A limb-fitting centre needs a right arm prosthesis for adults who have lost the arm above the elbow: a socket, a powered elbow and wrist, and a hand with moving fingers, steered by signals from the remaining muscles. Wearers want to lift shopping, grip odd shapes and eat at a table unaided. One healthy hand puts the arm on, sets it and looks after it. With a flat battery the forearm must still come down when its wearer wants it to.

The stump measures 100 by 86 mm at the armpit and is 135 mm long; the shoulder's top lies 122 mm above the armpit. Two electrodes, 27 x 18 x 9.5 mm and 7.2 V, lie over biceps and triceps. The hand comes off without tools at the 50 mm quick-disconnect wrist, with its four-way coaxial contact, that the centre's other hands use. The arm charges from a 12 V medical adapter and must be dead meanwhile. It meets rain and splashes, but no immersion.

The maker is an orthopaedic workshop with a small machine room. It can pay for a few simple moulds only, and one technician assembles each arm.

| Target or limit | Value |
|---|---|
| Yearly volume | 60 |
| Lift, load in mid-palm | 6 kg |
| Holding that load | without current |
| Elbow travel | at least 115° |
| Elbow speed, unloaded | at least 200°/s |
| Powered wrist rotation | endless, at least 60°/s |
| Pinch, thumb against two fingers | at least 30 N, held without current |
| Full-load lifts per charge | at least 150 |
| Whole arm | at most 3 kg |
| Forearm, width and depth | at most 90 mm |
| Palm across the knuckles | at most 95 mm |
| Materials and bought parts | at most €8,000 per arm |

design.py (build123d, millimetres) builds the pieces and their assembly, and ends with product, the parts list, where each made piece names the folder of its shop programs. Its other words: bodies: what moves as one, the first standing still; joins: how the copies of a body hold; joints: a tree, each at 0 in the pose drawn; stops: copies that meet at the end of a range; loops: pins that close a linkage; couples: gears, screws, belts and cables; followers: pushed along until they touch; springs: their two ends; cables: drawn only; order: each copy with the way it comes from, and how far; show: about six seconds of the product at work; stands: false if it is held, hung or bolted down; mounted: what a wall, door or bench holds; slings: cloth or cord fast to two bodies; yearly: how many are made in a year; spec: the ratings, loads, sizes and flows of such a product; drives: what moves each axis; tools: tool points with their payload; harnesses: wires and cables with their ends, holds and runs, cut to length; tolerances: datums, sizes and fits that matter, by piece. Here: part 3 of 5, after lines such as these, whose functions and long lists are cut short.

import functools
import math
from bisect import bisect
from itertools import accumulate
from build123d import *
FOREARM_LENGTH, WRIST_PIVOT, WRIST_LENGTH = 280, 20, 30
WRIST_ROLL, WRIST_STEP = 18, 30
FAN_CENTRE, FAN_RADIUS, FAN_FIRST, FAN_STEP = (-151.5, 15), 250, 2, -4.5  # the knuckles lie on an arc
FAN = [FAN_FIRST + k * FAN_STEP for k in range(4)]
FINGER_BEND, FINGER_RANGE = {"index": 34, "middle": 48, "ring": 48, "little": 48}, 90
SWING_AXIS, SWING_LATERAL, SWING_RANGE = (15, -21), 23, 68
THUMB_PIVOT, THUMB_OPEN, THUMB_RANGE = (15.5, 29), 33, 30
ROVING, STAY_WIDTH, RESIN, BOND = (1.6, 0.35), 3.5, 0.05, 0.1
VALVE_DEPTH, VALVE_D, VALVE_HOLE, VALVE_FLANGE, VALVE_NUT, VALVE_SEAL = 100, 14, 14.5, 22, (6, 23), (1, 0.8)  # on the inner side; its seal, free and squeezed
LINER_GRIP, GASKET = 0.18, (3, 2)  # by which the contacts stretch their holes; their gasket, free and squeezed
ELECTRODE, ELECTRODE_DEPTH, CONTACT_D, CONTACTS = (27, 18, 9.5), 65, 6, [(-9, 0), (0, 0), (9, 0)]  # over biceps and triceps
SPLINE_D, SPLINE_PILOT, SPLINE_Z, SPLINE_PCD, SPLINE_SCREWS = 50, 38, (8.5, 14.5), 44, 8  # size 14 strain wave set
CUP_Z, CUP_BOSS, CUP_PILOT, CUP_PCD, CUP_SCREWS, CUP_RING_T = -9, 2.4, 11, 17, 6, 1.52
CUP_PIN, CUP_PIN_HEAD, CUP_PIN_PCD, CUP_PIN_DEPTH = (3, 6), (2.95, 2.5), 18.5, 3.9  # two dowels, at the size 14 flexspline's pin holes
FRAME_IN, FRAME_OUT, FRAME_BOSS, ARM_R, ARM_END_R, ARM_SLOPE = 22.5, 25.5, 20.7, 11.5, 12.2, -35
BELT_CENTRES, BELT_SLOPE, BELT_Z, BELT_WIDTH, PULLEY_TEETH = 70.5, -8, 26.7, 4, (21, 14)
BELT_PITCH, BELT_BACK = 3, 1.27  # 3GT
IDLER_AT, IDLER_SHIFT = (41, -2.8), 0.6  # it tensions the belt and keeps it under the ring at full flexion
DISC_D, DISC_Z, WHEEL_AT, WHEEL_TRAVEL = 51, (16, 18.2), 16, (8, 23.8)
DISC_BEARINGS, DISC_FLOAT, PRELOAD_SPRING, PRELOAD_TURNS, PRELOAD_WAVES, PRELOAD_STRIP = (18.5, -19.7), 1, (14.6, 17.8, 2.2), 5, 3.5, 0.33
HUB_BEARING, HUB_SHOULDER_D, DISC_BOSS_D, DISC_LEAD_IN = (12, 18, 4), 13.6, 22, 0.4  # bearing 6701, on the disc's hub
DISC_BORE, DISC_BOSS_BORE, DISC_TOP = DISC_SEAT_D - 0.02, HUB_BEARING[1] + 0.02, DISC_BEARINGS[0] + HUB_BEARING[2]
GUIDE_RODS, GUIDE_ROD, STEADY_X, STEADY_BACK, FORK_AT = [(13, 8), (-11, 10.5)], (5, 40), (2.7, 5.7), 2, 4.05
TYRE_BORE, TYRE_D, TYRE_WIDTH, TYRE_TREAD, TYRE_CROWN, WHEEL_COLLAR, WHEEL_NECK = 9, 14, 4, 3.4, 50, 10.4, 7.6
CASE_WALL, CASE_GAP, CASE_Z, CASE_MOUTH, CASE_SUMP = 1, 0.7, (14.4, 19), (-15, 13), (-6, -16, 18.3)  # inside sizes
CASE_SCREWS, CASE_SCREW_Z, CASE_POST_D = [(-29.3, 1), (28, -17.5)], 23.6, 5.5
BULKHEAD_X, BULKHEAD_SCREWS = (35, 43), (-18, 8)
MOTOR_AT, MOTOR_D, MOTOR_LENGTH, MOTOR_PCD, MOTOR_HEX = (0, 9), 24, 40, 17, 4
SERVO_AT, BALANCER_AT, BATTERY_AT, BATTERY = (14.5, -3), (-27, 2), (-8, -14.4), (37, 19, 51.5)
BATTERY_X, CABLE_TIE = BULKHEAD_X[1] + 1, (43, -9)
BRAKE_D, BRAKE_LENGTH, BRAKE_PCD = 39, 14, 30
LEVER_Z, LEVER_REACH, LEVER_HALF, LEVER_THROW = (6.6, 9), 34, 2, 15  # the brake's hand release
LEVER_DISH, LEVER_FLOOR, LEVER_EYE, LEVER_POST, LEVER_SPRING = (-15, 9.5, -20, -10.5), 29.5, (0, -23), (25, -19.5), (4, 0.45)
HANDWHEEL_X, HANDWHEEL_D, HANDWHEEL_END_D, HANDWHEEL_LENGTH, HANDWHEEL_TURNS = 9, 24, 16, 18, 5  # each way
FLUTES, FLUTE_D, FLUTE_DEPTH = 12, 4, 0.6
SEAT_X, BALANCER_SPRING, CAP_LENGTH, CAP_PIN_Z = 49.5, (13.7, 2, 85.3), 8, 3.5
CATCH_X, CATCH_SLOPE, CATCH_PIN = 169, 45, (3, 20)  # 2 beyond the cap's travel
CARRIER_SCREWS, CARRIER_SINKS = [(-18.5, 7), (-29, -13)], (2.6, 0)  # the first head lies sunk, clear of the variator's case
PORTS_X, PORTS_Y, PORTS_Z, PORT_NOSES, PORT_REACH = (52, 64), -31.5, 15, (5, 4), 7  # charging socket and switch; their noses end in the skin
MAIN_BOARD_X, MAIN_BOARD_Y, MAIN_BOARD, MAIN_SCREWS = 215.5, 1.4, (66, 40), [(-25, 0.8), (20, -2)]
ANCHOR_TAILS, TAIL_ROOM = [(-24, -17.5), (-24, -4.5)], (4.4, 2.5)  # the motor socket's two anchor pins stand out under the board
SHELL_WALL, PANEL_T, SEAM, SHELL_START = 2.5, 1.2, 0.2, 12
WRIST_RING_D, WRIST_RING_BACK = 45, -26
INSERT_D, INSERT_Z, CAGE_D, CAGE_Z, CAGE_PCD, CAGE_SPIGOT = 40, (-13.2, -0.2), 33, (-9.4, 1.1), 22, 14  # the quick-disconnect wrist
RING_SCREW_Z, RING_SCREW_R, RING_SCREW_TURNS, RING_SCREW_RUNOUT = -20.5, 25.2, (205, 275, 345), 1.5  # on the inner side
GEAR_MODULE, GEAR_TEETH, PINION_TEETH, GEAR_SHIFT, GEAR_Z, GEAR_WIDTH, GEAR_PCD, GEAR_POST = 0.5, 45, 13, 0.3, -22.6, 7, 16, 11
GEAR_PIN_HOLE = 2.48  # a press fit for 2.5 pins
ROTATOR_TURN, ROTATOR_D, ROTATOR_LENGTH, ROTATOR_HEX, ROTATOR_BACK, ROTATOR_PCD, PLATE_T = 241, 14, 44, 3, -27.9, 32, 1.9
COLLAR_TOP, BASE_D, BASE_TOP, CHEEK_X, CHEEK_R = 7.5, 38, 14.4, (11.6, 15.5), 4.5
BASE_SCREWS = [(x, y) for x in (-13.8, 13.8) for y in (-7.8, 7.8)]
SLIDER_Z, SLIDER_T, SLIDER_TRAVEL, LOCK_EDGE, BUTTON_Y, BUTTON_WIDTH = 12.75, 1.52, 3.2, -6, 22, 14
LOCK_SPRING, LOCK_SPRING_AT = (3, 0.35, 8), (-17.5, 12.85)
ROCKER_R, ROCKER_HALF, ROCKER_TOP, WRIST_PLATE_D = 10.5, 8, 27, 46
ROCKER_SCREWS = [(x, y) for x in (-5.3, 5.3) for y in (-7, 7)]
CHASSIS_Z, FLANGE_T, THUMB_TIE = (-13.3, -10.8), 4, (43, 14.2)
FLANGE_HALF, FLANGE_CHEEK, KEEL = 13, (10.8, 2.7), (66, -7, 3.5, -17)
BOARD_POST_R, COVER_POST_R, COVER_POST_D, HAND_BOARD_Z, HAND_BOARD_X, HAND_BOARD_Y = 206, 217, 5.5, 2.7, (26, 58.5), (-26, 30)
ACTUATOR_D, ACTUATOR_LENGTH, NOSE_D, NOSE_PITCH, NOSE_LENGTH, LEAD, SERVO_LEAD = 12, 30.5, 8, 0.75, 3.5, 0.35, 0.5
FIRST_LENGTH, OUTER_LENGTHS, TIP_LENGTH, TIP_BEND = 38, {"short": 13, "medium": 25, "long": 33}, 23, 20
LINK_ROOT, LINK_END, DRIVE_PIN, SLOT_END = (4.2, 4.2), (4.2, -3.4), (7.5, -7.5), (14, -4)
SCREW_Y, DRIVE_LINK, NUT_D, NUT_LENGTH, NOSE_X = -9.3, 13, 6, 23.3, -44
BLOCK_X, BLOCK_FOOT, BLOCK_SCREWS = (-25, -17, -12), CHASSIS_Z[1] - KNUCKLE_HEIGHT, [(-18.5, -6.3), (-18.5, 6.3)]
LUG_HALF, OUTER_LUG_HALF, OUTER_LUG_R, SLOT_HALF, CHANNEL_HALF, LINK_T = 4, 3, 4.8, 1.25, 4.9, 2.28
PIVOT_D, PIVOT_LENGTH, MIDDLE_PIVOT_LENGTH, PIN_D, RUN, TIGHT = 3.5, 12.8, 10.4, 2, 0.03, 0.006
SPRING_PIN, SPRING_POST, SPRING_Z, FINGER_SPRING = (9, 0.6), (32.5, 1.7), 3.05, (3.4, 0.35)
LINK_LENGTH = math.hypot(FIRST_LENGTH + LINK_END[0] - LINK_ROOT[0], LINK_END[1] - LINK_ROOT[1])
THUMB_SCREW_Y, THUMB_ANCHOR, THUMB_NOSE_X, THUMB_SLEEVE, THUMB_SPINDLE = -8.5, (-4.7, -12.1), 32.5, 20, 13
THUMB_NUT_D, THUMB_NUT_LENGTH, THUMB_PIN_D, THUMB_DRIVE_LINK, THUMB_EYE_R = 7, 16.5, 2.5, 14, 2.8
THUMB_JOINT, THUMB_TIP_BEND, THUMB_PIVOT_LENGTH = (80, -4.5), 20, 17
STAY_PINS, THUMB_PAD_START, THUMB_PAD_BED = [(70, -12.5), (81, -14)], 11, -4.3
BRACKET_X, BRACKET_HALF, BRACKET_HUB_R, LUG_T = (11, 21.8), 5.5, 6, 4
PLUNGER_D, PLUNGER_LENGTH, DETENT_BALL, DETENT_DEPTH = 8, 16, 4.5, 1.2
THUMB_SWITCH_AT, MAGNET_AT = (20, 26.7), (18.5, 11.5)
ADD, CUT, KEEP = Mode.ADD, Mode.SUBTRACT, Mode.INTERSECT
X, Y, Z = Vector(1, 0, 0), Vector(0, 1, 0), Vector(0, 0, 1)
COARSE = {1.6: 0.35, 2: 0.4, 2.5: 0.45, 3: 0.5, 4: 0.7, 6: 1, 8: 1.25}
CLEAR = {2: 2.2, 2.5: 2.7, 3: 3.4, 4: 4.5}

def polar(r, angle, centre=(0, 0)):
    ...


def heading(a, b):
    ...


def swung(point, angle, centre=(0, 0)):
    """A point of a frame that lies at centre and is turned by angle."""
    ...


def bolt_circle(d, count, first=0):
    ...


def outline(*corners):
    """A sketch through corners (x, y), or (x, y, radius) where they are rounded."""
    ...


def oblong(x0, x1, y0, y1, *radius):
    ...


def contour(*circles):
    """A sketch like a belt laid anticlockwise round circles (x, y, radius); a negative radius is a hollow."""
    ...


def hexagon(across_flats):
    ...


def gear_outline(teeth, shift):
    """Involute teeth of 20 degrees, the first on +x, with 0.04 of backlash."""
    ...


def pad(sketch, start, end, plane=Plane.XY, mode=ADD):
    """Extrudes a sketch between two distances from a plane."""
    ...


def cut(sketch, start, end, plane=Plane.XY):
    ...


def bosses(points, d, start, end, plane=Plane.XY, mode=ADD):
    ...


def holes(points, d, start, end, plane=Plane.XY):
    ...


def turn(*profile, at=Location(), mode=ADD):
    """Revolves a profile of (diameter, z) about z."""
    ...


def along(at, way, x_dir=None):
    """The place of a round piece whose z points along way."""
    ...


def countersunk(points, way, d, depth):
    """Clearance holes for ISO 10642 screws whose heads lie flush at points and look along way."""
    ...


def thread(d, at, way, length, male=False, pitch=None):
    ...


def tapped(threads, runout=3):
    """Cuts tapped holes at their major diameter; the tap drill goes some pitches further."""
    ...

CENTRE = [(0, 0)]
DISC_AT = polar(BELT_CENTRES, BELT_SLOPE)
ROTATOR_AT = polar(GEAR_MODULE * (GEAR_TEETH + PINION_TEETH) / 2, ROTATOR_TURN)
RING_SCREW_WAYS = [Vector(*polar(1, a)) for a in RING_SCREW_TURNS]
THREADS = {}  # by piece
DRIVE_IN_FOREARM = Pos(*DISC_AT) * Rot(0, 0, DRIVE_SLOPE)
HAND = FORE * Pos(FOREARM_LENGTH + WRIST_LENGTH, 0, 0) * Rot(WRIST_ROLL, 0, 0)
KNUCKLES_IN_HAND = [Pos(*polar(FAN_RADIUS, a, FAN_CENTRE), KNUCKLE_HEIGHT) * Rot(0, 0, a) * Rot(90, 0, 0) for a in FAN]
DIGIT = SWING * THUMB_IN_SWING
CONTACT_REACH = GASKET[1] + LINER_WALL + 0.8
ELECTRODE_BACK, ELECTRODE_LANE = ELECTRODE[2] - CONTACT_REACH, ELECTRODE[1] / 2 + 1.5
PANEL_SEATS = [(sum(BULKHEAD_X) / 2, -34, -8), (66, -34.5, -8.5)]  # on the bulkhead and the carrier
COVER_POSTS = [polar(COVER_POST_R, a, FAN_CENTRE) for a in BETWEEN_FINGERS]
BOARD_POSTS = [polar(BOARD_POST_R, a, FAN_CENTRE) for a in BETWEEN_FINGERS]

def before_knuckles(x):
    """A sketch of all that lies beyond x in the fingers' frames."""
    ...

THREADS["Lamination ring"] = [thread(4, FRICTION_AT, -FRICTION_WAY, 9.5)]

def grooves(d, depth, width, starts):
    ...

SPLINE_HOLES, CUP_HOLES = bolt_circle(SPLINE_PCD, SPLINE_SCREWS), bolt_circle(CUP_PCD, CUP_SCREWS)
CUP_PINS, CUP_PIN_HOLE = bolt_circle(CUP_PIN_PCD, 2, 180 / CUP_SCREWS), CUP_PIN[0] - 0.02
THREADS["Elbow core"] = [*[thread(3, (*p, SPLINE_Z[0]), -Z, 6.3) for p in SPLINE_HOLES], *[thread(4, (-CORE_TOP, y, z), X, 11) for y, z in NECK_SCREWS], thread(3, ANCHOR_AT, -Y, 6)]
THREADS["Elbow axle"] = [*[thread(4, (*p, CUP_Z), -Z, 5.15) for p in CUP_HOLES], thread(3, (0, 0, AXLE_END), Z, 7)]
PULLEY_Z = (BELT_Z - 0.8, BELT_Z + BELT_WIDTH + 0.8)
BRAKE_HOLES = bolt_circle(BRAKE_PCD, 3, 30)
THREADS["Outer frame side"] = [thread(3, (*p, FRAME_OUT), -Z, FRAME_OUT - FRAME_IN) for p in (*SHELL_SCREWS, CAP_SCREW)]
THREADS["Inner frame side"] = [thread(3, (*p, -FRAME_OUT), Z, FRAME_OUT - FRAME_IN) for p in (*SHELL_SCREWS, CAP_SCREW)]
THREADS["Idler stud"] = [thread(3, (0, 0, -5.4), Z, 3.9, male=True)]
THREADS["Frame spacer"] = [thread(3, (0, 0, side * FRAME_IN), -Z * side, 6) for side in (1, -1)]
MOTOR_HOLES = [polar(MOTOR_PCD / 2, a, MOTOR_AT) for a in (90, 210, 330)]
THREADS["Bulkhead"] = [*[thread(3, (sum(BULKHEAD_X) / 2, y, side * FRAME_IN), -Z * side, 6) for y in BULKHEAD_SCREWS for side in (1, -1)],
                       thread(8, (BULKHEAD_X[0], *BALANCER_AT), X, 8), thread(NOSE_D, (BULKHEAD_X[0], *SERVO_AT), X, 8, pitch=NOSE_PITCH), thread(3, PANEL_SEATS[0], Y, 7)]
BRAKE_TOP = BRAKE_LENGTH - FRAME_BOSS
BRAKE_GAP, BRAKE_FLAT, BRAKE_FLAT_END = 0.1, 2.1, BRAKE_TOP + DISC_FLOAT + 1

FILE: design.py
def make_friction_disc():
    # Hardened and ground, and pressed on flush with its seat. The wave spring's thrust goes from bearing 6701 into the hub's shoulder.
    # As the drive slides in, a drift under the shaft lifts the disc, and the wheel rides up the rim's chamfer
    (face, back), shoulder, hub = DISC_Z, DISC_BEARINGS[0], HUB_BEARING[0]
    with BuildPart() as part:
        turn((DISC_BORE, face), (DISC_D - 1.2, face), (DISC_D, face + 0.6), (DISC_D, face + 1.6), (HUB_SHOULDER_D, back), (HUB_SHOULDER_D, shoulder),
             (hub, shoulder), (hub, DISC_TOP - 0.5), (hub - 0.6, DISC_TOP), (DISC_BORE, DISC_TOP))  # the shaft swells the journal to a press fit
    return part.part


def make_friction_wheel():
    half, seat = TYRE_WIDTH / 2, TYRE_BORE - RUN
    with BuildPart() as part:
        turn((0, -half), (seat, -half), (seat, half), (WHEEL_COLLAR, half), *grooves(WHEEL_COLLAR, (WHEEL_COLLAR - WHEEL_NECK) / 2, 2.1, [4]), (WHEEL_COLLAR, 8), (0, 8))
        cut(hexagon(MOTOR_HEX + 0.06), -3, 9)
    return part.part


def make_friction_tyre():
    # Cotton phenolic, which takes no flat when parked. Its crown keeps the contact short, so that it hardly scrubs. It is changed together with its wheel
    half, sweep = TYRE_WIDTH / 2, math.degrees(math.asin(TYRE_TREAD / 2 / TYRE_CROWN))
    sides = [(TYRE_D - 0.7, half), (TYRE_BORE, half), (TYRE_BORE, -half), (TYRE_D - 0.7, -half)]
    with BuildPart() as part:
        with BuildSketch(Plane.XZ):
            with BuildLine():
                tread = CenterArc((TYRE_D / 2 - TYRE_CROWN, 0), TYRE_CROWN, -sweep, 2 * sweep)
                Polyline(tread @ 1, *[(d / 2, z) for d, z in sides], tread @ 0)
            make_face()
        revolve(axis=Axis.Z)
    return part.part


def disc_chamber(wall):
    """The case round the disc, grown by wall; it runs on into the bulkhead."""
    front = BULKHEAD_X[0] + 4
    return contour((0, 0, DISC_D / 2 + CASE_GAP + wall), (front, CASE_MOUTH[0] + 2, 2 + wall), (front, CASE_MOUTH[1] - 2, 2 + wall))


def case_body(wall):
    """The room of disc, wheel and fork, grown by wall; the handwheel stays outside, in a trough."""
    (rear, y0, y1), front = CASE_SUMP, BULKHEAD_X[0]
    with BuildPart(mode=Mode.PRIVATE) as part:
        pad(oblong(rear - wall, front + 8, y0 - wall, y1 + wall, 2 + wall), BRAKE_TOP - wall, CASE_Z[0])
        pad(disc_chamber(wall), CASE_Z[0] - wall, CASE_Z[1])
        add(along((HANDWHEEL_X - HANDWHEEL_TURNS * COARSE[8] + front, *BALANCER_AT), X, Y) * barrel(0.4 + CASE_WALL - wall, front), mode=CUT)  # rounded, to clear the disc as it sinks
        cut(oblong(front, front + 10, -30, 30), -10, 25)
    return part.part


def make_variator_case():
    # Keeps splashes and dirt from the handwheel's window off the dry drive: brake, bulkhead and lid close its three openings
    with BuildPart() as part:
        add(case_body(CASE_WALL))
        add(case_body(0), mode=CUT)
        bosses(CASE_SCREWS, CASE_POST_D, CASE_Z[0] - CASE_WALL, CASE_Z[1])
        holes(CENTRE, BRAKE_D + 2 * SEAM, BRAKE_TOP - CASE_WALL, BRAKE_TOP)
        holes(CASE_SCREWS, 1.75, CASE_Z[0] - CASE_WALL, CASE_Z[1])
    return part.part


def make_variator_lid():
    with BuildPart() as part:
        pad(disc_chamber(CASE_WALL), CASE_Z[1], CASE_Z[1] + CASE_WALL)
        cut(oblong(BULKHEAD_X[0], BULKHEAD_X[1], -30, 30), CASE_Z[1], FRAME_IN)
        bosses(CENTRE, DISC_BOSS_D + 3, CASE_Z[1], FRAME_IN)
        bosses(CASE_SCREWS, CASE_POST_D, CASE_Z[1], FRAME_IN)
        holes(CENTRE, DISC_BOSS_D + 2 * SEAM, CASE_Z[1], FRAME_IN)
        holes(CASE_SCREWS, 2.5, CASE_Z[1], FRAME_IN)
    return part.part


THREADS["Shift fork"] = [thread(3, (*SERVO_AT, 4), -Z, 4)]


def make_shift_fork():
    # Its long bush runs on a guide rod, so that the screw only pushes; the bush's ends are the stops
    (y, z), rod = MOTOR_AT, GUIDE_RODS[0]
    bush = STEADY_X[1] - WHEEL_TRAVEL[0] - FORK_AT, BULKHEAD_X[0] - WHEEL_TRAVEL[1] - FORK_AT
    with BuildPart() as part:
        pad(contour((*SERVO_AT, 3.2), (*rod, 4), (y - 1, z + 3.6, 2.2), (y - 1, z - 3.6, 2.2)), 0, 2)
        bosses([SERVO_AT], 6.4, 2, 4)
        bosses([rod], 8, *bush)
        holes([rod], GUIDE_ROD[0] + RUN, *bush)
        cut(contour(*[(y - a, z, WHEEL_NECK / 2 + 0.1) for a in (0, 8)]), 0, 2)
        tapped(THREADS["Shift fork"])
    return part.part


ADJUSTER = SEAT_X - HANDWHEEL_X
THREADS["Handwheel"] = [thread(8, (0, 0, ADJUSTER), -Z, ADJUSTER - HANDWHEEL_LENGTH - 3, male=True)]


def barrel(gap=0.0, travel=0.0):
    """The handwheel's body; with a gap, the room that it takes over its travel each way."""
    r, end, middle = HANDWHEEL_D / 2 + gap, HANDWHEEL_END_D / 2 + gap, HANDWHEEL_LENGTH / 2
    with BuildPart(mode=Mode.PRIVATE) as part:
        with BuildSketch(Plane.XZ):
            with BuildLine():
                low, high = (TangentArc((r, middle + side * travel), (end, middle + side * (middle + travel + gap)), tangent=(0, side)) for side in (-1, 1))
                Polyline(low @ 1, (0, (low @ 1).Y), (0, (high @ 1).Y), high @ 1)
                if travel:
                    Line(low @ 0, high @ 0)
            make_face()
        revolve(axis=Axis.Z)
    return part.part


def make_handwheel():
    relief = HANDWHEEL_LENGTH + 3
    with BuildPart() as part:
        add(barrel())
        turn((0, HANDWHEEL_LENGTH), (6.3, HANDWHEEL_LENGTH), (6.3, relief), (8, relief), (8, ADJUSTER - 0.8), (6.4, ADJUSTER), (0, ADJUSTER))
        turn((0, 0), (6.1, 0), (4.1, 1), (4.1, ADJUSTER), (0, ADJUSTER), mode=CUT)  # the spring's cord runs through it
        holes(bolt_circle(HANDWHEEL_D + FLUTE_D - 2 * FLUTE_DEPTH, FLUTES, 15), FLUTE_D, 0, HANDWHEEL_LENGTH)
    return part.part


def make_spring_seat():
    with BuildPart() as part:
        turn((4.1, 0), (13.6, 0), (13.6, 2), (9.6, 2), (9.6, 4.5), (8.6, 5), (4.1, 5))
    return part.part


def make_spring_cap():
    with BuildPart() as part:
        turn((5, 0), (12.8, 0), (13.6, 0.4), (13.6, CAP_LENGTH), (9.6, CAP_LENGTH), (9.6, CAP_LENGTH + 2.5), (8.6, CAP_LENGTH + 3), (5, CAP_LENGTH + 3))
        holes([(0, CAP_PIN_Z)], GEAR_PIN_HOLE, -7, 7, Plane.XZ)  # for the pin through the cord's eye
    return part.part


def coil(outer, wire, length):
    with BuildPart() as part:
        turn((outer - 2 * wire, 0), (outer, 0), (outer, length), (outer - 2 * wire, length))
    return part.part


LEVER_SPRING_ENDS = [Vector(*polar(r, heading(a, b), a), sum(LEVER_Z) / 2 - FRAME_BOSS) for a, b, r in ((LEVER_POST, LEVER_EYE, 1.5), (LEVER_EYE, LEVER_POST, LEVER_HALF + 0.3))]


def make_lever_spring():
    return coil(*LEVER_SPRING, math.dist(*LEVER_SPRING_ENDS))


def make_balancer_spring():
    return coil(*BALANCER_SPRING)


def battery_outline(margin):
    half, r = (BATTERY[0] - BATTERY[1]) / 2, BATTERY[1] / 2 + margin
    return contour((BATTERY_AT[0] - half, BATTERY_AT[1], r), (BATTERY_AT[0] + half, BATTERY_AT[1], r))


BOARD_IN_FOREARM = along((MAIN_BOARD_X, MAIN_BOARD_Y, 0), Y, X)
BOARD_IN_DRIVE = Plane(DRIVE_IN_FOREARM.inverse() * BOARD_IN_FOREARM)
DOWNWARD = Plane.XZ  # sketches in x and z, distances along -y
CATCH = along((CATCH_X, *BALANCER_AT), (0, *polar(1, CATCH_SLOPE)), X)


def make_carrier():
    # The balancer's housing, the battery's cradle and the main board's posts in one.
    # A pin across the tube's end cages the spring at 50 N: it catches the cap if a cord breaks, and with the elbow fully bent the cords are pinned on slack.
    start, end = BULKHEAD_X[1], CATCH_X + 5
    with BuildPart() as part:
        bosses([BALANCER_AT], 16.8, start, end, Plane.YZ)
        pad(oblong(-7, 5, -3.5, 3.5, 2), -CATCH_PIN[1] / 2, CATCH_PIN[1] / 2, Plane(CATCH))
        pad(battery_outline(1.5), start, start + MOTOR_LENGTH, Plane.YZ)
        pad(oblong(PORTS_Y, -13, -15, 22, 2), start, start + 3, Plane.YZ)
        bosses(CARRIER_SCREWS, 6.5, start, start + 11.5, Plane.YZ)
        pad(oblong(start, PORTS_X[1] + 6, 4, PORTS_Z + 5.2, 2), -PORTS_Y - 4, -PORTS_Y, DOWNWARD)
        for x, y in MAIN_SCREWS:
            pad(oblong(x - 1, x + 1, -17, 17 if x < 0 else 4), -7 if x < 0 else -4, 0, BOARD_IN_DRIVE)
            bosses([(x, y)], 6, -11 + x / 6, 0, BOARD_IN_DRIVE)
        holes(MAIN_SCREWS, 1.75, -7, 0, BOARD_IN_DRIVE)
        holes(ANCHOR_TAILS, TAIL_ROOM[0], -TAIL_ROOM[1], 0, BOARD_IN_DRIVE)
        holes(CENTRE, CATCH_PIN[0] - 0.02, -CATCH_PIN[1] / 2, CATCH_PIN[1] / 2 + 2, Plane(CATCH))
        x, y, z = PANEL_SEATS[1]
        bosses([(x, z)], 7, -y - 7, -y, DOWNWARD)
        holes([(x, z)], 2.3, -y - 8, -y, DOWNWARD)
        holes([BALANCER_AT], 14, start, end + 10, Plane.YZ)
        cut(battery_outline(BOND), BATTERY_X, start + 60, Plane.YZ)
        cut(oblong(BATTERY_AT[0] - BATTERY[0] / 2 - BOND, 15, -30, BATTERY_AT[1]), BATTERY_X, start + 60, Plane.YZ)
        cut(oblong(-40, 20, -30, BOND - FRAME_IN), start, start + 60, Plane.YZ)
        holes([MOTOR_AT], MOTOR_D + 1.6, start, start + 50, Plane.YZ)  # air and a wall keep its heat from the cells
        holes([SERVO_AT], ACTUATOR_D + 2, start, start + 50, Plane.YZ)
        holes([ROTATOR_AT], ROTATOR_D + 1, MAIN_BOARD_X - 20, FOREARM_LENGTH, Plane(DRIVE_IN_FOREARM.inverse() * Location(Plane.YZ)))
        holes(CARRIER_SCREWS, 2.3, start, start + 11.5, Plane.YZ)
        holes([(x, PORTS_Z) for x in PORTS_X], 8 + 2 * BOND, -PORTS_Y - 14, -PORTS_Y, DOWNWARD)
    return part.part


def make_main_board():
    length, width = MAIN_BOARD
    with BuildPart() as part:
        pad(oblong(-length / 2, length / 2, -width / 2, width / 2), 0, 1.6)
        holes(MAIN_SCREWS, 2.7, 0, 1.6)
    return part.part


# ---------------------------------------------------------------- Wrist
ROTATOR_HOLES, GEAR_HOLES = bolt_circle(ROTATOR_PCD, 3, ROTATOR_TURN + 60), bolt_circle(GEAR_PCD, 3)
GEARMOTOR_HOLES = [polar(5, ROTATOR_TURN + a, ROTATOR_AT) for a in (90, -90)]
GEAR_TOP = GEAR_Z + GEAR_WIDTH
CASE_FLOOR, CASE_TOP, CAGE_HOLES = GEAR_Z - 0.1, GEAR_TOP + 0.1, bolt_circle(CAGE_PCD, 4)
THREADS["Rotator plate"] = [*[thread(2, (*p, CASE_TOP), -Z, 4.5) for p in ROTATOR_HOLES], *[thread(3, out * INSERT_D / 2 + Z * RING_SCREW_Z, -out, 5.6) for out in RING_SCREW_WAYS]]
THREADS["Hand coupling"] = [thread(2.5, (*p, COLLAR_TOP), -Z, COLLAR_TOP - CAGE_Z[1]) for p in BASE_SCREWS]


def make_wrist_ring():
    # Screwed in, so that it comes out with the rotator
    back, lip = WRIST_RING_BACK, INSERT_Z[1]
    with BuildPart() as part:
        turn((INSERT_D + 0.6, back), (WRIST_RING_D - 0.6, back), (WRIST_RING_D, back + 0.3), (WRIST_RING_D, 0), (49, 0), (49, 0.8), (34.5, 0.8), (34.5, lip), (INSERT_D, lip),
             (INSERT_D, back + 0.3))  # one bore centres coupling insert, lid and rotator plate
        for out in RING_SCREW_WAYS:
            holes(CENTRE, 3.1, 15, 25, Plane(Z * RING_SCREW_Z, z_dir=out))
    return part.part


def make_hand_coupling():
    # The collar between the ball cage and the flexion wrist; it comes off with the hand
    foot = CAGE_Z[1]
    with BuildPart() as part:
        turn((CAGE_SPIGOT + RUN, foot), (43, foot), (43, 2), (39, COLLAR_TOP), (13.97, COLLAR_TOP), (13.97, COLLAR_TOP + 0.7), (13.4, COLLAR_TOP + 1), (8.1, COLLAR_TOP + 1),
             (8.1, foot + 2), (CAGE_SPIGOT + RUN, foot + 2))
        holes(CAGE_HOLES, CLEAR[3], foot, COLLAR_TOP)
        holes(CAGE_HOLES, 6, COLLAR_TOP - 3.2, COLLAR_TOP)
        tapped(THREADS["Hand coupling"])
    return part.part


def make_wrist_gear():
    # Tempered steel: the 4 N m at which the coupling slips put 300 MPa on a tooth's root, of the 750 at which it yields
    with BuildPart() as part:
        pad(gear_outline(GEAR_TEETH, -GEAR_SHIFT), 0, GEAR_WIDTH)
        holes(CENTRE, GEAR_POST + RUN, 0, GEAR_WIDTH)
        holes(GEAR_HOLES, GEAR_PIN_HOLE, 0, GEAR_WIDTH)
    return part.part


PINION_JOURNALS = (-3, GEAR_WIDTH + 2.2)


def make_wrist_pinion():
    # Runs on its own two journals and slips over the gearbox's hexagon, which so bears torque only
    with BuildPart() as part:
        pad(gear_outline(PINION_TEETH, GEAR_SHIFT), 0, GEAR_WIDTH)
        bosses(CENTRE, 5 - RUN, *PINION_JOURNALS)
        cut(hexagon(ROTATOR_HEX + 0.06), *PINION_JOURNALS)
    return part.part


def make_rotator_plate():
    # The gear's post and the pinion's bore are cut in one set-up, which fixes their centres
    with BuildPart() as part:
        bosses(CENTRE, INSERT_D - RUN, ROTATOR_BACK, CASE_TOP)
        with BuildSketch(Plane.XY.offset(CASE_FLOOR)):
            Circle(GEAR_MODULE * GEAR_TEETH / 2 + 0.8)
            with Locations(ROTATOR_AT):
                Circle(GEAR_MODULE * PINION_TEETH / 2 + 1)
            Circle(GEAR_POST / 2, mode=CUT)
        extrude(amount=CASE_TOP - CASE_FLOOR, mode=CUT)
        holes(CENTRE, 8.1, ROTATOR_BACK, CASE_TOP)
        holes([ROTATOR_AT], 5, ROTATOR_BACK, CASE_TOP)
        holes(GEARMOTOR_HOLES, 1.8, ROTATOR_BACK, CASE_TOP)
        holes(GEARMOTOR_HOLES, 3.3, CASE_FLOOR - 1.9, CASE_TOP)
        tapped(THREADS["Rotator plate"][:len(ROTATOR_HOLES)])
        tapped(THREADS["Rotator plate"][len(ROTATOR_HOLES):], RING_SCREW_RUNOUT)  # for a bottoming tap, so that the drill's point stays out of the gear's pocket
    return part.part


def make_rotator_lid():
    top = INSERT_Z[0]
    with BuildPart() as part:
        bosses(CENTRE, INSERT_D - RUN, CASE_TOP, top)
        holes(CENTRE, GEAR_PCD + 3, CASE_TOP, top)
        holes([ROTATOR_AT], 5, CASE_TOP, top)
        countersunk([(*p, top) for p in ROTATOR_HOLES], Z, 2, 3)
    return part.part


def make_wrist_base():
    floor = SLIDER_Z - 0.05
    with BuildPart() as part:
        bosses(CENTRE, BASE_D, COLLAR_TOP, BASE_TOP)
        for side in (1, -1):
            pad(outline((-CHEEK_R, BASE_TOP), (CHEEK_R, BASE_TOP), (CHEEK_R, WRIST_PIVOT + CHEEK_R, 4), (-CHEEK_R, WRIST_PIVOT + CHEEK_R, 4)), side * CHEEK_X[0], side * CHEEK_X[1], Plane.YZ)
        cut(oblong(-20, 20, BUTTON_Y - SLIDER_T - SLIDER_TRAVEL, 25), COLLAR_TOP, BASE_TOP)  # the button stops on this flat
        cut(oblong(-20, 20, BUTTON_Y - 2 * SLIDER_T - SLIDER_TRAVEL - 0.2, 25), floor - 1.7, BASE_TOP)
        cut(oblong(-CHEEK_X[0], CHEEK_X[0], -15, 30, 3), floor, BASE_TOP)  # the slider's channel
        cut(oblong(-ROCKER_HALF - 0.6, ROCKER_HALF + 0.6, -9.5, 12, 2), COLLAR_TOP + 1.5, BASE_TOP)
        cut(oblong(-1.7, 1.7, LOCK_SPRING_AT[0] - 0.5, -7, 1.2), LOCK_SPRING_AT[1] - 1.55, BASE_TOP)
        holes(CENTRE, 14, COLLAR_TOP, BASE_TOP)
        holes(BASE_SCREWS, CLEAR[2.5], COLLAR_TOP, BASE_TOP)
        holes([(0, WRIST_PIVOT)], 4 + RUN, -16, 16, Plane.YZ)
    return part.part


def make_lock_slider():
    top, root = SLIDER_Z + SLIDER_T, BUTTON_Y - SLIDER_T
    with BuildPart() as part:
        pad(oblong(0.2 - CHEEK_X[0], CHEEK_X[0] - 0.2, -11.5, 15.2, 3), SLIDER_Z, top)
        pad(outline((14, SLIDER_Z), (root, SLIDER_Z, SLIDER_T), (root, COLLAR_TOP + 0.3), (BUTTON_Y, COLLAR_TOP + 0.3), (BUTTON_Y, top, 2 * SLIDER_T), (14, top)), -BUTTON_WIDTH / 2, BUTTON_WIDTH / 2, Plane.YZ)
        cut(oblong(-ROCKER_HALF - 0.3, ROCKER_HALF + 0.3, LOCK_EDGE, 12.4), SLIDER_Z, top)
        cut(oblong(-1.7, 1.7, -12, LOCK_SPRING_AT[0] + LOCK_SPRING[2]), SLIDER_Z, top)
    return part.part


def make_lock_spring():
    return coil(*LOCK_SPRING)


def make_wrist_cover():
    with BuildPart() as part:
        with BuildSketch():
            Circle(BASE_D / 2)
            Rectangle(2 * ROCKER_HALF + 1, 2 * ROCKER_R + 1, mode=CUT)
            Rectangle(2 * CHEEK_X[1] + 0.4, 2 * CHEEK_R + 0.4, mode=CUT)
        extrude(amount=PLATE_T)
        holes(BASE_SCREWS, CLEAR[2.5], 0, PLATE_T)
    return part.part


THREADS["Wrist rocker"] = [thread(2.5, (*p, ROCKER_TOP - WRIST_PIVOT), -Z, 6) for p in ROCKER_SCREWS]


def make_wrist_rocker():
    top, slot = ROCKER_TOP - WRIST_PIVOT, SLIDER_Z - WRIST_PIVOT
    with BuildPart() as part:
        with BuildSketch(Plane.YZ):
            Circle(ROCKER_R)
            Rectangle(2 * ROCKER_R, ROCKER_R, align=(Align.CENTER, Align.MAX), mode=KEEP)
            Rectangle(2 * ROCKER_R, top, align=(Align.CENTER, Align.MIN))
        extrude(amount=ROCKER_HALF, both=True)
        for k in (-1, 0, 1):
            notch = contour((-14, slot + SLIDER_T / 2, 0.83), (LOCK_EDGE - 0.33, slot + SLIDER_T / 2, 0.83))
            cut(Rot(0, 0, k * WRIST_STEP) * notch, -ROCKER_HALF, ROCKER_HALF, Plane.YZ)
        bosses(CENTRE, 8, 0.05 - CHEEK_X[0], CHEEK_X[0] - 0.05, Plane.YZ)
        holes(CENTRE, 3.98, -12, 12, Plane.YZ)
        cut(contour((0, -4, 2.6), (0, 4, 2.6)), -ROCKER_R, top)  # the wires cross on the axis
        tapped(THREADS["Wrist rocker"])
    return part.part


def make_wrist_plate():
    thick = WRIST_LENGTH - ROCKER_TOP
    with BuildPart() as part:
        turn((9, 0), (WRIST_PLATE_D - 3, 0), (WRIST_PLATE_D, 1.5), (WRIST_PLATE_D, thick), (9, thick))
        holes(ROCKER_SCREWS, CLEAR[2.5], 0, thick)
    return part.part


# ---------------------------------------------------------------- Hand
KNUCKLE_SCREWS = [tuple((k * Pos(x, 0, z)).position)[:2] for k in KNUCKLES_IN_HAND for x, z in BLOCK_SCREWS]
FLANGE_SCREWS = ROCKER_SCREWS
PLUNGER_AT, DETENT_AT = (BRACKET_X[0] + PLUNGER_D / 2, SWING_AXIS[0]), BRACKET_HUB_R - DETENT_DEPTH + DETENT_BALL / 2
PLUNGER_Z, PLUNGER_BOSS = SWING_AXIS[1] + BRACKET_HUB_R + 0.1, CHASSIS_Z[0] + 6
THREADS["Palm chassis"] = [*[thread(2, (*p, HAND_BOARD_Z), -Z, 5) for p in BOARD_POSTS], thread(PLUNGER_D, (*PLUNGER_AT, PLUNGER_BOSS), -Z, 6)]


def make_palm_chassis():
    low, high = CHASSIS_Z
    y, z = SWING_AXIS
    edge = lambda k, r, side: swung((r, side), FAN[k], FAN_CENTRE)
    with BuildPart() as part:
        pad(outline((0, -FLANGE_HALF), (24, -25, 10), edge(3, 228, -8.7), edge(3, 245, -9), edge(0, 245, 9), edge(0, 228, 8.7), (66, 25, 6), (32, 25, 6), (23, 30.3, 3), (18.6, 29.3, 3), (0, FLANGE_HALF)), low, high)
        cut(before_knuckles(BLOCK_X[2]), low, high)
        pad(oblong(0, FLANGE_CHEEK[0], -FLANGE_HALF, FLANGE_HALF), high, 10.5)  # two cheeks and a keel take the hand's bending into the flange
        cut(oblong(FLANGE_T, 20, FLANGE_CHEEK[1] - FLANGE_HALF, FLANGE_HALF - FLANGE_CHEEK[1], 2.5), high, 10.5)
        pad(outline((0, KEEL[1]), (KEEL[0], KEEL[1], 5), (KEEL[0], KEEL[2], 5), (0, KEEL[2])), KEEL[3], low)
        bosses(BOARD_POSTS, 4.4, high, HAND_BOARD_Z)
        pad(outline((0, FLANGE_HALF - FLANGE_CHEEK[1]), (PLUNGER_AT[0], FLANGE_HALF - FLANGE_CHEEK[1]), polar(PLUNGER_D / 2 + 1.4, 117, PLUNGER_AT), (0, FLANGE_HALF)), high, PLUNGER_BOSS)
        bosses([PLUNGER_AT], PLUNGER_D + 3, high, PLUNGER_BOSS)
        for x in (BRACKET_X[0] - 0.1 - LUG_T, BRACKET_X[1] + 0.1):  # the thumb's lugs
            pad(oblong(x, x + LUG_T, y - 4, y + 4), z - 4, low)
        holes([SWING_AXIS], 3.98, 0, 30, Plane.YZ)
        holes(CENTRE, 8, 0, FLANGE_T, Plane.YZ)
        holes([THUMB_SWITCH_AT], 4.1, low, high)
        holes([*COVER_POSTS, *[polar(2.2, a, THUMB_TIE) for a in (90, 270)]], 2.5, low, high)
        holes(FLANGE_SCREWS, CLEAR[2.5], 0, FLANGE_T, Plane.YZ)
        countersunk([(*p, low) for p in KNUCKLE_SCREWS], -Z, 2, high - low)
        tapped(THREADS["Palm chassis"])
    return part.part


def make_hand_board():
    with BuildPart() as part:
        pad(oblong(*HAND_BOARD_X, *HAND_BOARD_Y), 0, 1.2)
        holes(BOARD_POSTS, 2.2, 0, 1.2)
    return part.part


def make_board_pad():
    # Props the board's sockets on the motors
    with BuildPart() as part:
        pad(oblong(HAND_BOARD_X[0] + 1, HAND_BOARD_X[0] + 9, HAND_BOARD_Y[0] + 1, HAND_BOARD_Y[1] - 4, 1), 0, 1)
    return part.part


THREADS["Knuckle block"] = [thread(2, (x, BLOCK_FOOT, z), Y, 6.2) for x, z in BLOCK_SCREWS]

def make_knuckle_block():
    back, wall, face = BLOCK_X
    with BuildPart() as part:
        pad(outline((BLOCK_FOOT, -9.05), (8.2, -9.05, 3), (8.2, 9.05, 3), (BLOCK_FOOT, 9.05)), wall, face, Plane.YZ)
        pad(oblong(back, wall, BLOCK_FOOT, -3), -8.7, 8.7)  # under the covers
        pad(outline((face, -4.2), (2.6, -4.2, 4.2), (8.8, 7.4, 3), (face, 8.2)), -LUG_HALF, LUG_HALF)
        cut(oblong(-3, 10, -10, 10), -SLOT_HALF, SLOT_HALF)
        for side in (1, -1):  # two prongs guard the nut
            pad(oblong(face, face + 6, BLOCK_FOOT, SCREW_Y - 4.2), side * SLOT_HALF, side * LUG_HALF)
        holes(CENTRE, PIVOT_D, -5, 5)
        holes([LINK_ROOT], PIN_D - 0.02, -5, 5)
        holes([(SCREW_Y, 0)], 8, back, face, Plane.YZ)
        tapped(THREADS["Knuckle block"])
    return part.part


FINGER_SLEEVE = BLOCK_X[0] - NOSE_X + NOSE_LENGTH
THREADS["Finger sleeve"] = THREADS["Thumb sleeve"] = [thread(NOSE_D, (0, 0, 0), Z, NOSE_LENGTH + 1.2, pitch=NOSE_PITCH)]


def make_finger_sleeve():
    # Takes the actuator's thrust and guides its nut
    end = FINGER_SLEEVE + BLOCK_X[2] - BLOCK_X[0] - 4
    with BuildPart() as part:
        turn((NUT_D, 0), (10.5, 0), (10.5, FINGER_SLEEVE), (8.03, FINGER_SLEEVE), (8.03, end - 0.6), (7.5, end), (NUT_D, end))
        tapped(THREADS["Finger sleeve"])
    return part.part


def make_thumb_sleeve():
    with BuildPart() as part:
        turn((THUMB_NUT_D, 0), (ACTUATOR_D, 0), (ACTUATOR_D, THUMB_SLEEVE - 0.5), (ACTUATOR_D - 1, THUMB_SLEEVE), (THUMB_NUT_D, THUMB_SLEEVE))
        tapped(THREADS["Thumb sleeve"])
    return part.part


THREADS["Finger nut"] = [thread(3, (0, 0, -NUT_LENGTH), Z, 6, pitch=LEAD)]
THREADS["Thumb nut"] = [thread(3, (0, 0, -THUMB_NUT_LENGTH), Z, 6, pitch=LEAD)]
NUT_FORK, THUMB_NUT_FORK = 2.1, LINK_T + 0.3  # the thumb's link is of rolled sheet, whose thickness scatters


def drive_nut(bore, length, pin, fork):
    """A forked tube about its pin; only its rear end is threaded."""
    d, end, half = bore - 0.05, 1.2 * pin, fork / 2
    with BuildPart() as part:
        turn((3, -length), (d - 0.6, -length), (d, 0.3 - length), (d, end - 0.3), (d - 0.6, end), (3.1, end), (3.1, 6 - length), (3, 6 - length))
        cut(oblong(-4, 4, -half, half), -end - 0.2, end)
        holes(CENTRE, pin - 0.02, -4, 4, Plane.XZ)
    return part.part


def make_finger_nut():
    return drive_nut(NUT_D, NUT_LENGTH, PIN_D, NUT_FORK)


def make_thumb_nut():
    return drive_nut(THUMB_NUT_D, THUMB_NUT_LENGTH, THUMB_PIN_D, THUMB_NUT_FORK)


def make_drive_link():
    # The weakest piece of the drive: it gives first under an overload
    with BuildPart() as part:
        pad(contour((0, 0, 2), (5.5, -7.1, -6), (DRIVE_LINK, 0, 1.9), (5.5, 7.1, -6)), -1, 1)
        bosses([(DRIVE_LINK, 0)], 4.4, -2.5, 2.5)
        holes(CENTRE, PIN_D + RUN, -1, 1)
        holes([(DRIVE_LINK, 0)], PIN_D - 0.02, -3, 3)
    return part.part


def make_coupling_link():
    with BuildPart() as part:
        pad(contour((0, 0, 2.2), (5.5, -5.1, -4), (12, 1.5, 3.2), (23, -10.9, -9), (33, 2.4, 6), (LINK_LENGTH, 0, 2.2), (33.4, 3.3, -3), (12, -9.6, 12.2)), 0, LINK_T)
        holes([(0, 0), (LINK_LENGTH, 0)], PIN_D + RUN, 0, LINK_T)
        holes([SPRING_PIN], 1.55, 0, LINK_T)
    return part.part


def plain_link(length, eye_r, pin):
    with BuildPart() as part:
        pad(contour((0, 0, eye_r), (length, 0, eye_r)), 0, LINK_T)
        holes([(0, 0), (length, 0)], pin + RUN, 0, LINK_T)
    return part.part


def make_thumb_link():
    return plain_link(math.dist(*STAY_PINS), 2.2, PIN_D)


def make_thumb_drive_link():
    # The thumb stands against two fingers, so its link is steel and its pins are hardened
    return plain_link(THUMB_DRIVE_LINK, THUMB_EYE_R, THUMB_PIN_D)


THREADS["Finger pivot"] = [thread(2.5, (0, 0, PIVOT_LENGTH / 2), -Z, PIVOT_LENGTH)]
THREADS["Middle pivot"] = [thread(2.5, (0, 0, MIDDLE_PIVOT_LENGTH / 2), -Z, MIDDLE_PIVOT_LENGTH)]
THREADS["Thumb pivot"] = [thread(2.5, (0, 0, THUMB_PIVOT_LENGTH / 2), -Z, THUMB_PIVOT_LENGTH)]


def pivot_sleeve(length):
    with BuildPart() as part:
        turn((2.5, -length / 2), (PIVOT_D - RUN, -length / 2), (PIVOT_D - RUN, length / 2 - 0.4), (PIVOT_D - 0.3, length / 2), (2.5, length / 2))
    return part.part


def make_finger_pivot():
    return pivot_sleeve(PIVOT_LENGTH)


def make_middle_pivot():
    return pivot_sleeve(MIDDLE_PIVOT_LENGTH)


def make_thumb_pivot():
    return pivot_sleeve(THUMB_PIVOT_LENGTH)


ANCHOR_IN_SWING = swung(THUMB_ANCHOR, THUMB_OPEN, THUMB_PIVOT)
DETENTS = [90 + SWING_LATERAL, 90 + SWING_LATERAL + SWING_RANGE]


def make_thumb_bracket():
    # Under the boot. Its two toes stop on the chassis, and the plunger drops into a groove at each end
    gap, top = CHASSIS_Z[0] - SWING_AXIS[1], THUMB_PIVOT[1] + 4.2
    with BuildPart() as part:
        bosses(CENTRE, 2 * BRACKET_HUB_R, *BRACKET_X, Plane.YZ)
        pad(outline((BRACKET_X[0], 0), (BRACKET_X[1], 0), (BRACKET_X[1], top, 4), (BRACKET_X[0], top, 4)), -BRACKET_HALF, BRACKET_HALF)
        for a, side in zip(DETENTS, (-1, 1)):
            inner, outer = side * (PLUNGER_D / 2 + 0.4), side * (PLUNGER_D / 2 + 2.8)
            pad(Rot(0, 0, a) * outline((0, 0), (5.3, 0), (5.3, inner, 1.2), (gap, inner), (gap, outer), (0, outer)), *BRACKET_X, Plane.YZ)
            holes([polar(DETENT_AT + 0.05, a)], DETENT_BALL + 0.1, *BRACKET_X, Plane.YZ)
        cut(oblong(ANCHOR_IN_SWING[1] - 4, ANCHOR_IN_SWING[1] + 9.3, -1.3, 1.3, 1.2), *BRACKET_X, Plane.YZ)
        holes(CENTRE, 4 + RUN, *BRACKET_X, Plane.YZ)
        holes([THUMB_PIVOT], PIVOT_D, -6, 6)
        holes([ANCHOR_IN_SWING], THUMB_PIN_D - 0.02, -6, 6)
        holes([MAGNET_AT], 4.1, BRACKET_HALF - 2, BRACKET_HALF)
    return part.part


def finger_linkage(bend):
    """Places of a finger's moving pieces in the knuckle's frame, at this bend of the knuckle."""
    joint, pin = polar(FIRST_LENGTH, -bend), swung(DRIVE_PIN, -bend)
    crank, span = math.hypot(*LINK_END), math.dist(joint, LINK_ROOT)
    throw = heading(joint, LINK_ROOT) + math.degrees(math.acos((crank ** 2 + span ** 2 - LINK_LENGTH ** 2) / (2 * crank * span)))
    end, nut = polar(crank, throw, joint), (pin[0] - math.sqrt(DRIVE_LINK ** 2 - (pin[1] - SCREW_Y) ** 2), SCREW_Y)
    return {"first": Rot(0, 0, -bend), "outer": Pos(*joint) * Rot(0, 0, throw - heading((0, 0), LINK_END)), "link": Pos(*LINK_ROOT) * Rot(0, 0, heading(LINK_ROOT, end)),
            "nut": Pos(*nut), "drive": Pos(*nut) * Rot(0, 0, heading(nut, pin)), "base": Location()}


FINGERS = {name: {key: HAND * knuckle * place for key, place in finger_linkage(bend).items()} for (name, bend), knuckle in zip(FINGER_BEND.items(), KNUCKLES_IN_HAND)}


def spring_ends(finger, side=1):
    """A return spring on each side hooks on a pin of the coupling link and on one of the first segment.
    With its hooks round the pins each pulls with 1 N when the finger is straight and 2.4 N in a fist: 510 MPa in the coils, 980 in the hooks."""
    a, b = (finger["link"] * Pos(*SPRING_PIN, side * SPRING_Z)).position, (finger["first"] * Pos(*SPRING_POST, side * SPRING_Z)).position
    return a + (b - a).normalized() * 0.75, b - (b - a).normalized() * 0.75


def make_index_spring():
    return coil(*FINGER_SPRING, math.dist(*spring_ends(FINGERS["index"])))


def make_finger_spring():
    return coil(*FINGER_SPRING, math.dist(*spring_ends(FINGERS["middle"])))


# ---------------------------------------------------------------- Bought parts
def round_part(*profile):
    with BuildPart() as part:
        turn(*profile)
    return part.part


def ring(bore, d, length):
    return round_part((bore, 0), (d, 0), (d, length), (bore, length))


@functools.cache
def screw(standard, d, length):
    tip = [(0, -length), (0.76 * d, -length), (d, 0.12 * d - length)]
    heads = {"ISO4762": [(d, 0), (1.8 * d, 0), (1.8 * d, d), (0, d)], "ISO7045": [(d, 0), (2 * d, 0), (2 * d, 0.36 * d), (1.2 * d, 0.8 * d), (0, 0.8 * d)],
             "ISO7380": [(d, 0), (1.88 * d, 0), (1.72 * d, 0.22 * d), (0.9 * d, 0.55 * d), (0, 0.55 * d)], "ISO10642": [(d, -0.62 * d), (2.24 * d, 0), (0, 0)],
             "TAPPING": [(d, 0), (1.9 * d, 0), (1.9 * d, 0.48 * d), (1.25 * d, 0.83 * d), (0, 0.83 * d)]}
    top = heads[standard][-1][1]
    with BuildPart() as part:
        turn(*tip, *heads[standard])
        cut(hexagon(0.6 * d), top - 0.4 * d, top)
    return part.part


def nut(d, across_flats, height):
    with BuildPart() as part:
        pad(hexagon(across_flats), 0, height)
        holes(CENTRE, d, 0, height)
    return part.part


def set_screw(d, length):
    with BuildPart() as part:
        turn((0, -length), (0.77 * d, -length), (d, 0.12 * d - length), (d, 0), (0, 0))
        cut(hexagon(d / 2), -d / 2, 0)
    return part.part


@functools.cache
def dowel(d, length):
    return round_part((0, 0), (0.8 * d, 0), (d, 0.1 * d), (d, length - 0.1 * d), (0.8 * d, length), (0, length))


def coiled_pin(d, length):
    # Free it is 0.15 to 0.35 over size; nylon gives 0.05 of that
    return dowel(d + 0.05, length)


BEARINGS = {"683": (3, 7, 3), "684": (4, 9, 4), "604": (4, 12, 4), "685": (5, 11, 5), "6701": HUB_BEARING, "6803": (17, 26, 5)}


@functools.cache
def race(size, which):
    bore, d, width = BEARINGS[size]
    parting = bore + 0.32 * (d - bore)
    return ring(bore, parting, width) if which == "inner" else ring(parting + 0.1, d, width)


def make_electrode():
    length, width, _ = ELECTRODE
    with BuildPart() as part:
        pad(oblong(-length / 2, length / 2, -width / 2, width / 2, 3), 0, ELECTRODE_BACK)
        bosses(CONTACTS, CONTACT_D + LINER_GRIP, -CONTACT_REACH, 0)
        fillet(part.edges().group_by(Axis.Z)[0], 0.6)
    return part.part


def make_suction_valve():
    # It goes in from inside; its nut clamps seal, liner and cradle against the flange
    face, top = -VALVE_SEAL[1], VALVE_NUT[1]
    return round_part((5, face - 1.5), (VALVE_FLANGE - 3, face - 1.5), (VALVE_FLANGE, face - 0.5), (VALVE_FLANGE, face), (VALVE_D, face), (VALVE_D, top - 1), (10, top - 1), (10, top + 1),
                      (0, top + 1), (0, top - 4), (5, top - 4))


def make_valve_nut():
    foot, top = VALVE_NUT
    with BuildPart() as part:
        turn((VALVE_D, foot), (VALVE_FLANGE, foot), (VALVE_FLANGE, top - 1), (VALVE_FLANGE - 2, top), (VALVE_D, top))
        holes(bolt_circle(17.4, 2), 2, top - 3, top)  # for a pin spanner
    return part.part


def make_cable_grip():
    return round_part((1.8, -3), (4, -9), (6.2, -9), (6.2, 0), (6.8, 0), (6.8, 3.6), (5.2, 3.6), (1.8, 1))


def make_circular_spline():
    low, high = SPLINE_Z
    with BuildPart() as part:
        turn((36.4, low - 2), (SPLINE_PILOT, low - 2), (SPLINE_PILOT, low), (SPLINE_D, low), (SPLINE_D, high), (35.8, high), (35.8, low), (36.4, low))
        holes(SPLINE_HOLES, 3.5, low, high)
    return part.part


def make_flexspline():
    rim = SPLINE_Z[1] - 0.2
    with BuildPart() as part:
        turn((CUP_PILOT, CUP_Z), (23, CUP_Z), (23, CUP_Z + 1.5), (35.6, CUP_Z + 1.5), (35.6, rim), (34.6, rim), (34.6, CUP_Z + 2), (23, CUP_Z + 2), (23, CUP_Z + CUP_BOSS), (CUP_PILOT, CUP_Z + CUP_BOSS))
        holes(CUP_HOLES, CLEAR[4], CUP_Z, CUP_Z + CUP_BOSS)
        holes(CUP_PINS, CUP_PIN[0] + 0.01, CUP_Z, CUP_Z + CUP_BOSS)
    return part.part


def make_cup_pin():
    # Its head has play in the flexspline, which the axle's spigot alone centres
    (d, length), (head, high) = CUP_PIN, CUP_PIN_HEAD
    return round_part((0, -length), (d - 0.6, -length), (d, 0.3 - length), (d, -high), (head, -high), (head, -0.3), (head - 0.6, 0), (0, 0))


def make_wave_generator():
    with BuildPart() as part:
        turn((6, -0.5), (14, -0.5), (14, 8), (34.4, 8), (34.4, SPLINE_Z[1] - 0.2), (6, SPLINE_Z[1] - 0.2))
        holes([(0, 3)], 3, 0, 8, Plane.YZ)
    return part.part


def pulley_diameter(teeth):
    return BELT_PITCH * teeth / math.pi - 0.76


def belt_pulley(teeth, bore, flanged):
    # The plain one floats with the disc, and the slack belt slips off it
    d, low, high = pulley_diameter(teeth), PULLEY_Z[0] if flanged else BELT_Z, PULLEY_Z[1]
    with BuildPart() as part:
        bosses(CENTRE, d, low, high)
        holes(bolt_circle(d - 0.6, teeth), 1.7, low, high)
        for z in (low, high - 0.6) * flanged:
            bosses(CENTRE, d + 2.6, z, z + 0.6)
        with BuildSketch():
            Circle(bore / 2)
            add(oblong(bore / 2 - 0.5, 5, -5, 5), mode=CUT)
        extrude(amount=high, mode=CUT)
    return part.part


def make_belt():
    loop = lambda more: contour((0, 0, pulley_diameter(PULLEY_TEETH[0]) / 2 + more), (*DISC_AT, pulley_diameter(PULLEY_TEETH[1]) / 2 + more),
                                (*IDLER_AT, more - BELT_BACK - 0.01 - BEARINGS["604"][1] / 2))
    with BuildPart() as part:
        pad(loop(BELT_BACK), BELT_Z, BELT_Z + BELT_WIDTH)
        cut(loop(0.01), BELT_Z, BELT_Z + BELT_WIDTH)
    return part.part


def make_preload_spring():
    # Its turns are drawn flat, and joined where their crests meet
    bore, d, fitted = PRELOAD_SPRING
    pitch, crests = (fitted + 0.2 - PRELOAD_STRIP) / (PRELOAD_TURNS - 1), bolt_circle((bore + d) / 2, round(2 * PRELOAD_WAVES))
    with BuildPart() as part:
        for k in range(PRELOAD_TURNS):
            bosses(CENTRE, d, k * pitch, k * pitch + PRELOAD_STRIP)
        holes(CENTRE, bore, 0, 2 * fitted)
        for k in range(PRELOAD_TURNS - 1):
            bosses(crests[k % 2::2], 1.2, k * pitch + PRELOAD_STRIP, (k + 1) * pitch)
    return part.part


def make_guide_rod():
    d, length = GUIDE_ROD
    return round_part((3, 0), (d - 0.3, 0), (d, 0.15), (d, length - 0.5), (d - 1, length), (0, length), (0, 6), (3, 6))


def make_cord_screw():
    with BuildPart() as part:
        turn((0, -4.5), (2.3, -4.5), (3, -4.15), (3, 0), (4, 0), (4, 2), (7, 2), (7, 3.8), (0, 3.8))
        cut(oblong(-4, 4, -0.4, 0.4), 2.9, 3.8)
    return part.part


def make_lever_post():
    neck = sum(LEVER_Z) / 2 - FRAME_BOSS + FRAME_OUT
    return round_part((0, 0), (2.4, 0), (3, 0.3), *grooves(3, 0.5, 1, [neck - 0.5]), (3, 14), (0, 14))


def make_brake():
    with BuildPart() as part:
        turn((10, 0), (BRAKE_D, 0), *grooves(BRAKE_D, 1.5, LEVER_Z[1] - LEVER_Z[0] + 0.1, [LEVER_Z[0] - 0.05]), (BRAKE_D, BRAKE_LENGTH),
             (10, BRAKE_LENGTH), (10, 12.2), (31, 12.2), (31, 9.8), (10, 9.8))
        holes(BRAKE_HOLES, 2.5, 0, 6)
    return part.part


def make_brake_lever():
    # While it is held back, its ring lifts the armature, so that the forearm can be lowered without current; let go, it springs back
    with BuildPart() as part:
        bosses(CENTRE, BRAKE_D, *LEVER_Z)
        pad(oblong(-LEVER_HALF, LEVER_HALF, -LEVER_REACH, 0, 1), *LEVER_Z)
        holes(CENTRE, BRAKE_D - 2.9, *LEVER_Z)
        holes([LEVER_EYE], 1.5, *LEVER_Z)
    return part.part


def make_brake_rotor():
    # Its hub slides on the shaft, so that the disc floats and the brake never bears the wave spring
    with BuildPart() as part:
        turn((5 + RUN, 6), (9.4, 6), (9.4, 9.9), (30, 9.9), (30, 12.1), (9.4, 12.1), (9.4, BRAKE_LENGTH), (5 + RUN, BRAKE_LENGTH))
        pad(oblong(BRAKE_FLAT + RUN / 2, 3, -2, 2), 6, BRAKE_LENGTH)
    return part.part


def make_elbow_motor():
    face = BULKHEAD_X[1]
    with BuildPart() as part:
        bosses([MOTOR_AT], MOTOR_D, face, face + MOTOR_LENGTH, Plane.YZ)
        bosses([MOTOR_AT], 9.97, face - 1.5, face, Plane.YZ)
        holes([MOTOR_AT], 5.06, face - 2, face + 30, Plane.YZ)
        holes(MOTOR_HOLES, 2.5, face, face + 5, Plane.YZ)
    return part.part


def make_elbow_rotor():
    with BuildPart() as part:
        bosses(CENTRE, 5, BULKHEAD_X[0], BULKHEAD_X[1] + 29.9)
        pad(hexagon(MOTOR_HEX), STEADY_X[1] + 0.1, BULKHEAD_X[0])
        bosses(CENTRE, 3, STEADY_X[0], STEADY_X[1] + 0.1)
    return part.part


def make_actuator():
    back = -NOSE_LENGTH - ACTUATOR_LENGTH
    return round_part((0, back), (ACTUATOR_D, back), (ACTUATOR_D, -NOSE_LENGTH), (NOSE_D, -NOSE_LENGTH), (NOSE_D, 0), (3.06, 0), (3.06, -5), (7.1, -5), (7.1, -8), (0, -8))


def spindle(length):
    return round_part((0, -7.95), (7, -7.95), (7, -5.05), (3, -5.05), (3, length - 0.3), (2.4, length), (0, length))


def make_detent_plunger():
    bore = DETENT_BALL + 0.06
    return round_part((bore, 0), (PLUNGER_D, 0), (PLUNGER_D, PLUNGER_LENGTH), (0, PLUNGER_LENGTH), (0, bore), (bore, bore))


def make_battery():
    with BuildPart() as part:
        pad(battery_outline(0), BATTERY_X, BATTERY_X + BATTERY[2], Plane.YZ)
    return part.part


def make_rotator_motor():
    with BuildPart() as part:
        bosses([ROTATOR_AT], ROTATOR_D, -ROTATOR_LENGTH, 0)
        bosses([ROTATOR_AT], 4.98, 0, 1.2)
        holes([ROTATOR_AT], 3.66, -8, 2)
        holes(GEARMOTOR_HOLES, 1.6, -4, 0)
    return part.part


def make_rotator_shaft():
    with BuildPart() as part:
        bosses(CENTRE, 3.6, -7.9, 1.5)
        pad(hexagon(ROTATOR_HEX), 1.5, 11)
    return part.part


def make_coupling_insert():
    low, high = INSERT_Z
    return round_part((36.1, low), (INSERT_D - RUN, low), (INSERT_D - RUN, high), (36.1, high), *grooves(36.1, -0.8, -9.1, [high - 1.95]))


def make_coupling_race():
    low, high = INSERT_Z[0] + 0.2, INSERT_Z[1] - 0.2
    with BuildPart() as part:
        turn((9, low), (36, low), *grooves(36, -0.8, 9, [low + 1.8]), (36, high), (CAGE_D + 0.04, high), (CAGE_D + 0.04, CAGE_Z[0]), (9, CAGE_Z[0]))
        holes(GEAR_HOLES, 2.55, low, CAGE_Z[0])
    return part.part


def make_ball_cage():
    # Its balls lock in the race; a full turn of the hand lets them in, and the hand pulls off with the coaxial socket
    low, high = CAGE_Z
    with BuildPart() as part:
        turn((8.1, low), (CAGE_D - 1, low), (CAGE_D, low + 0.5), (CAGE_D, high), (CAGE_SPIGOT, high), (CAGE_SPIGOT, high + 1.5), (8.1, high + 1.5))
        for out in bolt_circle(2, 12, 15):
            holes(CENTRE, 3.2, CAGE_D / 2 - 1, CAGE_D, Plane(Z * (low + 4), z_dir=(*out, 0)))
        holes(CAGE_HOLES, 3, high - 6, high)
    return part.part


# ---------------------------------------------------------------- Assembly
def up(frame, point, z):
    return frame * Pos(*point[:2], z)


def down(frame, point, z):
    return frame * Pos(*point[:2], z) * Rot(180, 0, 0)


def ahead(frame, x, point=(0, 0), sense=1):
    """A round piece along a frame's x, at y and z of point."""
    return frame * along((x, *point), X * sense, Y)


def both_ends(frame, point, length):
    return [up(frame, point, length / 2), down(frame, point, -length / 2)]


def spot(frame, *point):
    return list((frame * Pos(*point)).position)


def way(frame, *vector):
    return list((frame * Pos(*vector)).position - frame.position)


O = (0, 0)
HINGES = [(f["first"], *hinge) for f in FINGERS.values() for hinge in ((O, PIVOT_LENGTH), ((FIRST_LENGTH, 0), MIDDLE_PIVOT_LENGTH))]
SPRINGS = [along(a, b - a) for f in FINGERS.values() for a, b in (spring_ends(f, side) for side in (1, -1))]
FINGER_SIZES = dict(zip(FINGERS, ("medium", "long", "medium", "short")))
THUMB_NUT_AT = (THUMB_ANCHOR[0] + math.sqrt(THUMB_DRIVE_LINK ** 2 - (THUMB_SCREW_Y - THUMB_ANCHOR[1]) ** 2), THUMB_SCREW_Y)
THUMB_NUT = DIGIT * Pos(*THUMB_NUT_AT)
CAP_X = SEAT_X + 2 + BALANCER_SPRING[2] + CAP_LENGTH
SERVO_NOSE = BULKHEAD_X[1] - NOSE_LENGTH
